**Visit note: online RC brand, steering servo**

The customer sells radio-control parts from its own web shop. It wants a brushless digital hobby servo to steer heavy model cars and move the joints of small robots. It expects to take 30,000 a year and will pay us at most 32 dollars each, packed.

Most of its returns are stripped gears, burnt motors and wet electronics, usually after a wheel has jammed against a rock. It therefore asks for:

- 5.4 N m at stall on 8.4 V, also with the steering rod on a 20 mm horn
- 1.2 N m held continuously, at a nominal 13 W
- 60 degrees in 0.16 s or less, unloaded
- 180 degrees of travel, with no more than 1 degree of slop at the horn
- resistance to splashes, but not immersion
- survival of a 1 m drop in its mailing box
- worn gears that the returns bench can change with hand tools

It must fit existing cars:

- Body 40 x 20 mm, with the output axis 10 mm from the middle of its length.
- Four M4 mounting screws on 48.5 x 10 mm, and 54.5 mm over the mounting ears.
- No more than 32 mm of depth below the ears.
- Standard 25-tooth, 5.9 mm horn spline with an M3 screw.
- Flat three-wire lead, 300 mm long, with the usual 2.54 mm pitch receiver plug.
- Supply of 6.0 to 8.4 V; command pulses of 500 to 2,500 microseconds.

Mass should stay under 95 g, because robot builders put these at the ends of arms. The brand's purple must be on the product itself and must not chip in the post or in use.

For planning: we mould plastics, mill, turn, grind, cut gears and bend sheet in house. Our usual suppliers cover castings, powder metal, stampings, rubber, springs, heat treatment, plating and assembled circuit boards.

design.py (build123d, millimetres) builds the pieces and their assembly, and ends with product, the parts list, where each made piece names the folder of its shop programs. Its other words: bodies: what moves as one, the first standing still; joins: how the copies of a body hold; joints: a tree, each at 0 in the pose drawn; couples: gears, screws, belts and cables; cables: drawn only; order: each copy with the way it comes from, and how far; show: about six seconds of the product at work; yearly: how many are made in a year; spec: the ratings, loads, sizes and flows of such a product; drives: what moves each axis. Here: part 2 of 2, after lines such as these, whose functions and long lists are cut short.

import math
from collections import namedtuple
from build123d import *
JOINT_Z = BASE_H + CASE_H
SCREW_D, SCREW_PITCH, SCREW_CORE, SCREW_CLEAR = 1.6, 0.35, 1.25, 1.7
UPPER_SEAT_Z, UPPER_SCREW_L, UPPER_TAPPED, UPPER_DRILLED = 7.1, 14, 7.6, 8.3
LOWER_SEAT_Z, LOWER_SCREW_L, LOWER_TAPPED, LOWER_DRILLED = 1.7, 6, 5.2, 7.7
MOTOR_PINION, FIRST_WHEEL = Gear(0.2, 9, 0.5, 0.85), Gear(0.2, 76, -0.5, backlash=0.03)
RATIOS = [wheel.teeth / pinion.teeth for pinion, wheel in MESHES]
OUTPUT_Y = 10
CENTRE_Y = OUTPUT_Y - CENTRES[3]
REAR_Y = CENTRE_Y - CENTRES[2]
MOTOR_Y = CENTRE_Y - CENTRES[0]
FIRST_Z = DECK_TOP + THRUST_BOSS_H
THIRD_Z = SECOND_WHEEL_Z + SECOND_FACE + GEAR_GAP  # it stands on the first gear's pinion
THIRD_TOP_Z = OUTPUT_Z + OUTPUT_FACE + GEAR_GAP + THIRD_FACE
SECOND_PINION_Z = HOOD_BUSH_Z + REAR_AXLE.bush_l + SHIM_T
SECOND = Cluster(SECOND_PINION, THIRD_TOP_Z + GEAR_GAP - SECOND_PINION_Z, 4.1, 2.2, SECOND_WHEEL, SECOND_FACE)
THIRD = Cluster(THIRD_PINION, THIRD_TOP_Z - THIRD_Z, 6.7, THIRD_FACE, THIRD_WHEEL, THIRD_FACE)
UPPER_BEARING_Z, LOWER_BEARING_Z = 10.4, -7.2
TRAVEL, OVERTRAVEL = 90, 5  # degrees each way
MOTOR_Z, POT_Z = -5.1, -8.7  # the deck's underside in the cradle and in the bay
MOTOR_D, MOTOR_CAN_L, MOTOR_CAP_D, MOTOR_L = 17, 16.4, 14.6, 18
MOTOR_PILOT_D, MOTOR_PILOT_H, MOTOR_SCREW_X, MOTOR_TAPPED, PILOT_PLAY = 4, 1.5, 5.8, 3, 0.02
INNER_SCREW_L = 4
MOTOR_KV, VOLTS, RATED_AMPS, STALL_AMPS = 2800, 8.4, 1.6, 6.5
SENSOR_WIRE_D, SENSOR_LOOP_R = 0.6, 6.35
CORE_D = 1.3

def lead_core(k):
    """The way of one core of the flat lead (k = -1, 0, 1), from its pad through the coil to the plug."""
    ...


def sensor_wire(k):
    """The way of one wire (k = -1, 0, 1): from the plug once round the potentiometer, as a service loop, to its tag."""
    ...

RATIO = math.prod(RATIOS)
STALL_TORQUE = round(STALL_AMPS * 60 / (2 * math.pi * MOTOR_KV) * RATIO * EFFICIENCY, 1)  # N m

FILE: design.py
RATED_TORQUE = round(STALL_TORQUE * RATED_AMPS / STALL_AMPS, 2)
SPEED = round(MOTOR_KV * VOLTS * 6 / RATIO)  # degrees a second
UP, DOWN = [0, 0, 1], [0, 0, -1]
NYLON = {"material": "PA6-GF30", "finish": "black plastic"}
GEAR_STEEL = {"material": "case-hardening steel 16MnCr5", "finish": "steel"}
MOTOR = (f"brushless inner-rotor motor {MOTOR_D} x {MOTOR_L}, {MOTOR_KV} KV, {VOLTS} V, {RATED_AMPS} A continuous, {STALL_AMPS} A stall, "
         f"Hall sensors, winding thermistor, solder pins, hardened {MOTOR_PINION.teeth}-tooth pinion shaft")
POTENTIOMETER = "servo potentiometer 9.5 mm, 5k linear, 220 deg, flatted split shaft"
BEARING_686 = {"bought": "ball bearing 686 open 6 x 13 x 3.5", "material": "bearing steel", "finish": "steel"}
BEARING_695 = {"bought": "ball bearing 695ZZ 5 x 13 x 4", "material": "bearing steel", "finish": "steel"}
SHIM = {"material": "stainless steel", "finish": "stainless steel"}


def copies(name, count):
    return [f"{name}-{k + 1}" for k in range(count)]


def hinge(name, y, z, **more):
    return {"name": name, "type": "hinge", "on": "case", "moves": name, "at": [0, y, JOINT_Z + z], "axis": UP, **more}


def put(way, travel, *names):
    return {"put": list(names), "from": way, "travel": travel}


product = {
    "name": "Brushless digital servo, standard size",
    "yearly": 30000,
    "pieces": {
        "Top cover": {"folder": "top_cover", **NYLON},
        "Middle case": {"folder": "middle_case", "material": "aluminium 6061-T6", "finish": "#7d1f9c anodised aluminium"},
        "Bottom cover": {"folder": "bottom_cover", **NYLON},
        "Centre bush": {"folder": "centre_bush", "material": "brass C360", "finish": "brass"},
        "Rear bush": {"folder": "rear_bush", "material": "phosphor bronze", "finish": "bronze"},
        "Centre pin": {"folder": "centre_pin", "material": "bearing steel 100Cr6", "finish": "steel"},
        "First gear": {"folder": "first_gear", **GEAR_STEEL},  # the moulding powder is MIM 8620
        "Second wheel": {"folder": "second_wheel", **GEAR_STEEL},
        "Second pinion": {"folder": "second_pinion", **GEAR_STEEL},
        "Third wheel": {"folder": "third_wheel", **GEAR_STEEL},
        "Third pinion": {"folder": "third_pinion", **GEAR_STEEL},
        "Output gear": {"folder": "output_gear", **GEAR_STEEL, "finish": "nickel"},  # the moulding powder is MIM 8620
        "Control board": {"folder": "control_board", "material": "FR4", "finish": "green"},
        "Insulating film": {"folder": "insulating_film", "material": "PET", "finish": "clear"},
        "Foam pad": {"folder": "foam_pad", "material": "foam", "finish": "dark grey foam"},
        "Grommet": {"folder": "grommet", "material": "rubber NBR", "finish": "black rubber"},
        "Motor": {"bought": MOTOR, "material": "steel and copper", "finish": "nickel", "grams": 18,
                  "threads": [{"male": False, "d": SCREW_D, "pitch": SCREW_PITCH, "from": [x, 0, 0], "to": [x, 0, -MOTOR_TAPPED]}
                              for x in (-MOTOR_SCREW_X, MOTOR_SCREW_X)]},
        "Motor rotor": {"bought": MOTOR, "material": "steel and neodymium", "finish": "steel", "grams": 4},
        "Potentiometer": {"bought": POTENTIOMETER, "material": "plastic", "finish": "blue plastic", "grams": 1},
        "Potentiometer shaft": {"bought": POTENTIOMETER, "material": "brass", "finish": "brass", "grams": 0.6},
        "Upper bearing inner": {**BEARING_686, "grams": 0.6},
        "Upper bearing outer": {**BEARING_686, "grams": 1.3},
        "Lower bearing inner": {**BEARING_695, "grams": 0.7},
        "Lower bearing outer": {**BEARING_695, "grams": 1.7},
        # Each upper shim is picked from 0.05 to 0.4 thick to set the end float; the middle size is drawn
        "Pin shim": {"bought": "shim washer 3 x 6 x 0.2", **SHIM, "grams": 0.03},
        "Rear shim": {"bought": "shim washer 2 x 4 x 0.2", **SHIM, "grams": 0.01},
        "Shaft shim": {"bought": "shim washer 6 x 8 x 0.2", **SHIM, "grams": 0.03},
        "Shaft seal": {"bought": "ORING 6x1"},
        "Case seal": {"bought": "nitrile O-ring 29 x 0.6", "material": "rubber NBR", "finish": "black rubber", "grams": 0.05},
        "Capacitor": {"bought": "polymer capacitor 330uF 16V, SMD 6.3 x 7.7", "material": "aluminium", "finish": "aluminium", "grams": 0.4},
        "Sensor socket": {"bought": "JST SH socket BM03B-SRSS-TB, 3-way, 1.0 pitch", "material": "plastic", "finish": "white plastic", "grams": 0.06},
        "Sensor plug": {"bought": "JST SH plug SHR-03V-S-B, crimped on three 45 mm wires of 30 AWG", "material": "plastic", "finish": "white plastic", "grams": 0.04},
        "Plug": {"bought": "3-way JR servo plug, 2.54 pitch, crimped on a 300 mm lead of 22 AWG", "material": "plastic", "finish": "black plastic", "grams": 0.5},
        # The case and motor screws go in with thread-locking compound
        "Upper screw": {"bought": f"ISO4762 M1.6x{UPPER_SCREW_L}", "finish": "stainless steel"},
        "Lower screw": {"bought": f"ISO4762 M1.6x{LOWER_SCREW_L}", "finish": "stainless steel"},
        "Motor screw": {"bought": f"ISO7045 M1.6x{INNER_SCREW_L}"},
        "Sensor screw": {"bought": f"ISO7045 M1.6x{INNER_SCREW_L}"},
    },
    "bodies": {
        "case": ["Middle case-1"],
        "output": ["Output gear-1", "Shaft shim-1", "Upper bearing inner-1", "Lower bearing inner-1", "Potentiometer shaft-1"],
        "third gear": ["Third wheel-1", "Third pinion-1"],
        "second gear": ["Second wheel-1", "Second pinion-1"],
        "first gear": ["First gear-1"],
        "rotor": ["Motor rotor-1"],
    },
    "joins": [
        *[[copy, "Middle case-1", "press"] for copy in ("Centre pin-1", "Rear bush-1", "Lower bearing outer-1")],
        *[[copy, "Top cover-1", "press"] for copy in ("Centre bush-1", "Rear bush-2", "Upper bearing outer-1")],
        *[[f"{gear} pinion-1", f"{gear} wheel-1", "press"] for gear in ("Second", "Third")],
        ["Sensor plug-1", "Sensor socket-1", "press"],
        # Pad and film are cut from self-adhesive sheet
        ["Foam pad-1", "Potentiometer-1", "glue"],
        ["Insulating film-1", "Motor-1", "glue"],
        ["Motor-1", "Control board-1", "solder"],
        ["Capacitor-1", "Control board-1", "solder"],
        ["Sensor socket-1", "Control board-1", "solder"],
        ["Grommet-1", "Middle case-1", "snap"],
    ],
    "joints": [
        hinge("output", OUTPUT_Y, UPPER_BEARING_Z, range=[-TRAVEL, TRAVEL]),
        hinge("third gear", CENTRE_Y, THIRD_TOP_Z - THIRD.length / 2),
        hinge("second gear", REAR_Y, SECOND_PINION_Z + SECOND.length / 2),
        hinge("first gear", CENTRE_Y, (FIRST_Z + THIRD_Z) / 2),
        hinge("rotor", MOTOR_Y, MOTOR_Z),
    ],
    "couples": [
        {"follows": "third gear", "drive": "output", "ratio": -RATIOS[3], "between": ["Third pinion-1", "Output gear-1"]},
        {"follows": "second gear", "drive": "third gear", "ratio": -RATIOS[2], "between": ["Second pinion-1", "Third wheel-1"]},
        {"follows": "first gear", "drive": "second gear", "ratio": -RATIOS[1], "between": ["First gear-1", "Second wheel-1"]},
        {"follows": "rotor", "drive": "first gear", "ratio": -RATIOS[0], "between": ["Motor rotor-1", "First gear-1"]},
    ],
    # At stall the case-hardened teeth see up to 1100 MPa at the root and 2450 MPa at the pitch point (2950 low on the second
    # pinion's flank), and the centre pin 770 MPa; at the rated torque a quarter, a half and a quarter of that.
    # The output bearings share the stalled tooth force, 350 and 370 N, against static ratings of 440 and 430 N; a 20 mm horn
    # that is stalled in the worst direction doubles the upper one's load. Lost motion is 0.9 degrees.
    "drives": [{"joint": "output", "by": ["Motor-1", "Motor rotor-1"], "rated": RATED_TORQUE, "peak": STALL_TORQUE, "speed": SPEED, "brake": False}],
    # Rails: VBAT, 6 to 8.4 V and 6.5 A at stall, from the receiver by the lead's middle core (J1.2); ground by J1.1.
    #        +5V, 40 mA, from regulator U2, for the controller U1, amplifier U6, the Hall sensors and the potentiometer.
    # Motor: phases U, V, W from the half bridges Q1 to Q6 (push-pull gate drivers U3 to U5), by its own pins in M1; return by shunt R1.
    # Hall sensors and winding thermistor: the motor's six pins in J2, to U1.
    # Potentiometer: three wires with a plug to socket J3, the wiper to U1's converter.
    # A stall heats the winding with 46 W. The firmware, which is no part of this design, must cut it back to the rated current
    # within two seconds, by the shunt (0.5 V an ampere behind U6, read while the bridge conducts) and the winding's thermistor.
    # Command pulse, 1.8 to 8.4 V: the lead's third core (J1.3) through transistor Q7 to U1.
    # There is no brake and no stop button: the supply is cut at the receiver.
    "cables": [
        *[{"d": CORE_D, "finish": "black plastic", "through": lead_core(k)} for k in (-1, 0, 1)],
        *[{"d": SENSOR_WIRE_D, "finish": f"{colour} plastic", "through": sensor_wire(k)} for k, colour in enumerate(("black", "white", "red"), -1)],
    ],
    "order": [
        {"group": "second gear", "steps": [{"put": ["Second wheel-1"]}, put(UP, 8, "Second pinion-1")]},
        # The third pinion's bore is ground to size with its wheel on
        {"group": "third gear", "steps": [{"put": ["Third pinion-1"]}, put(UP, 5, "Third wheel-1")]},
        # Motor and board are soldered on the bench, and go in and come out as one on the two motor screws
        {"group": "drive", "steps": [
            {"group": "motor", "steps": [{"put": ["Motor-1", "Motor rotor-1"]}, put(DOWN, 5, "Insulating film-1")]},
            {"put": ["Control board-1"]},
            put(UP, 5, "Capacitor-1", "Sensor socket-1"),
            put(UP, 5, "@motor"),
            # The potentiometer's wires reach 20 mm out of the case, and are plugged in there
            put(UP, 6, "Sensor plug-1"),
        ]},
        {"group": "cover", "steps": [
            {"put": ["Top cover-1"]},
            put(DOWN, 15, "Centre bush-1", "Rear bush-2"),
            put(DOWN, 18, "Shaft seal-1"),
            put(DOWN, 18, "Upper bearing inner-1", "Upper bearing outer-1"),
        ]},
        {"group": "base", "steps": [{"put": ["Bottom cover-1"]}, put(UP, 4, "Case seal-2")]},
        {"put": ["Middle case-1"]},
        put(UP, 5, "Rear bush-1"),
        put(UP, 12, "Lower bearing outer-1", "Lower bearing inner-1"),
        put([0, 1, 0], 8, "Grommet-1"),
        put(DOWN, 22, "Potentiometer-1", "Potentiometer shaft-1"),
        put(DOWN, 20, *copies("Sensor screw", 2)),
        put(DOWN, 12, "Foam pad-1"),
        # The plug comes on its lead, whose bare end is led through the grommet, soldered to the board outside and drawn back
        put([0, 1, 0], 10, "Plug-1"),
        put(DOWN, 24, "@drive"),
        put(UP, 12, *copies("Motor screw", 2)),
        # Pin, journals and teeth get molybdenum disulphide grease as they go in
        {"put": ["First gear-1"], "path": [[0, 2.8, 0], [0, 0, 8]]},
        put(UP, 10, "Centre pin-1"),
        put(UP, 4, "Rear shim-1"),
        put(UP, 14, "@second gear"),
        put(UP, 20, "Output gear-1"),
        put(UP, 22, "@third gear"),
        put(UP, 14, "Pin shim-1", "Rear shim-2", "Shaft shim-1"),
        put(UP, 24, "Case seal-1"),
        put(UP, 24, "@cover"),
        put(UP, 30, *copies("Upper screw", 4)),
        put(DOWN, 8, "@base"),
        put(DOWN, 10, *copies("Lower screw", 4)),
    ],
    "show": [
        {"move": {"output": TRAVEL}, "seconds": 1.2},
        {"move": {"output": -TRAVEL}, "seconds": 2},
        {"move": {"output": TRAVEL / 2}, "seconds": 1.2},
        {"move": {"output": -TRAVEL / 3}, "seconds": 0.8},
        {"move": {"output": 0}, "seconds": 0.8},
    ],
    "spec": {
        "grams": 88,
        "volts": VOLTS,
        "watts": round(VOLTS * RATED_AMPS),  # continuous; a stall takes four times as much
        "mates": [["Output gear-1", "M3"]],
        "loads": [{"joint": "output", "newton_metres": STALL_TORQUE}],
    },
}
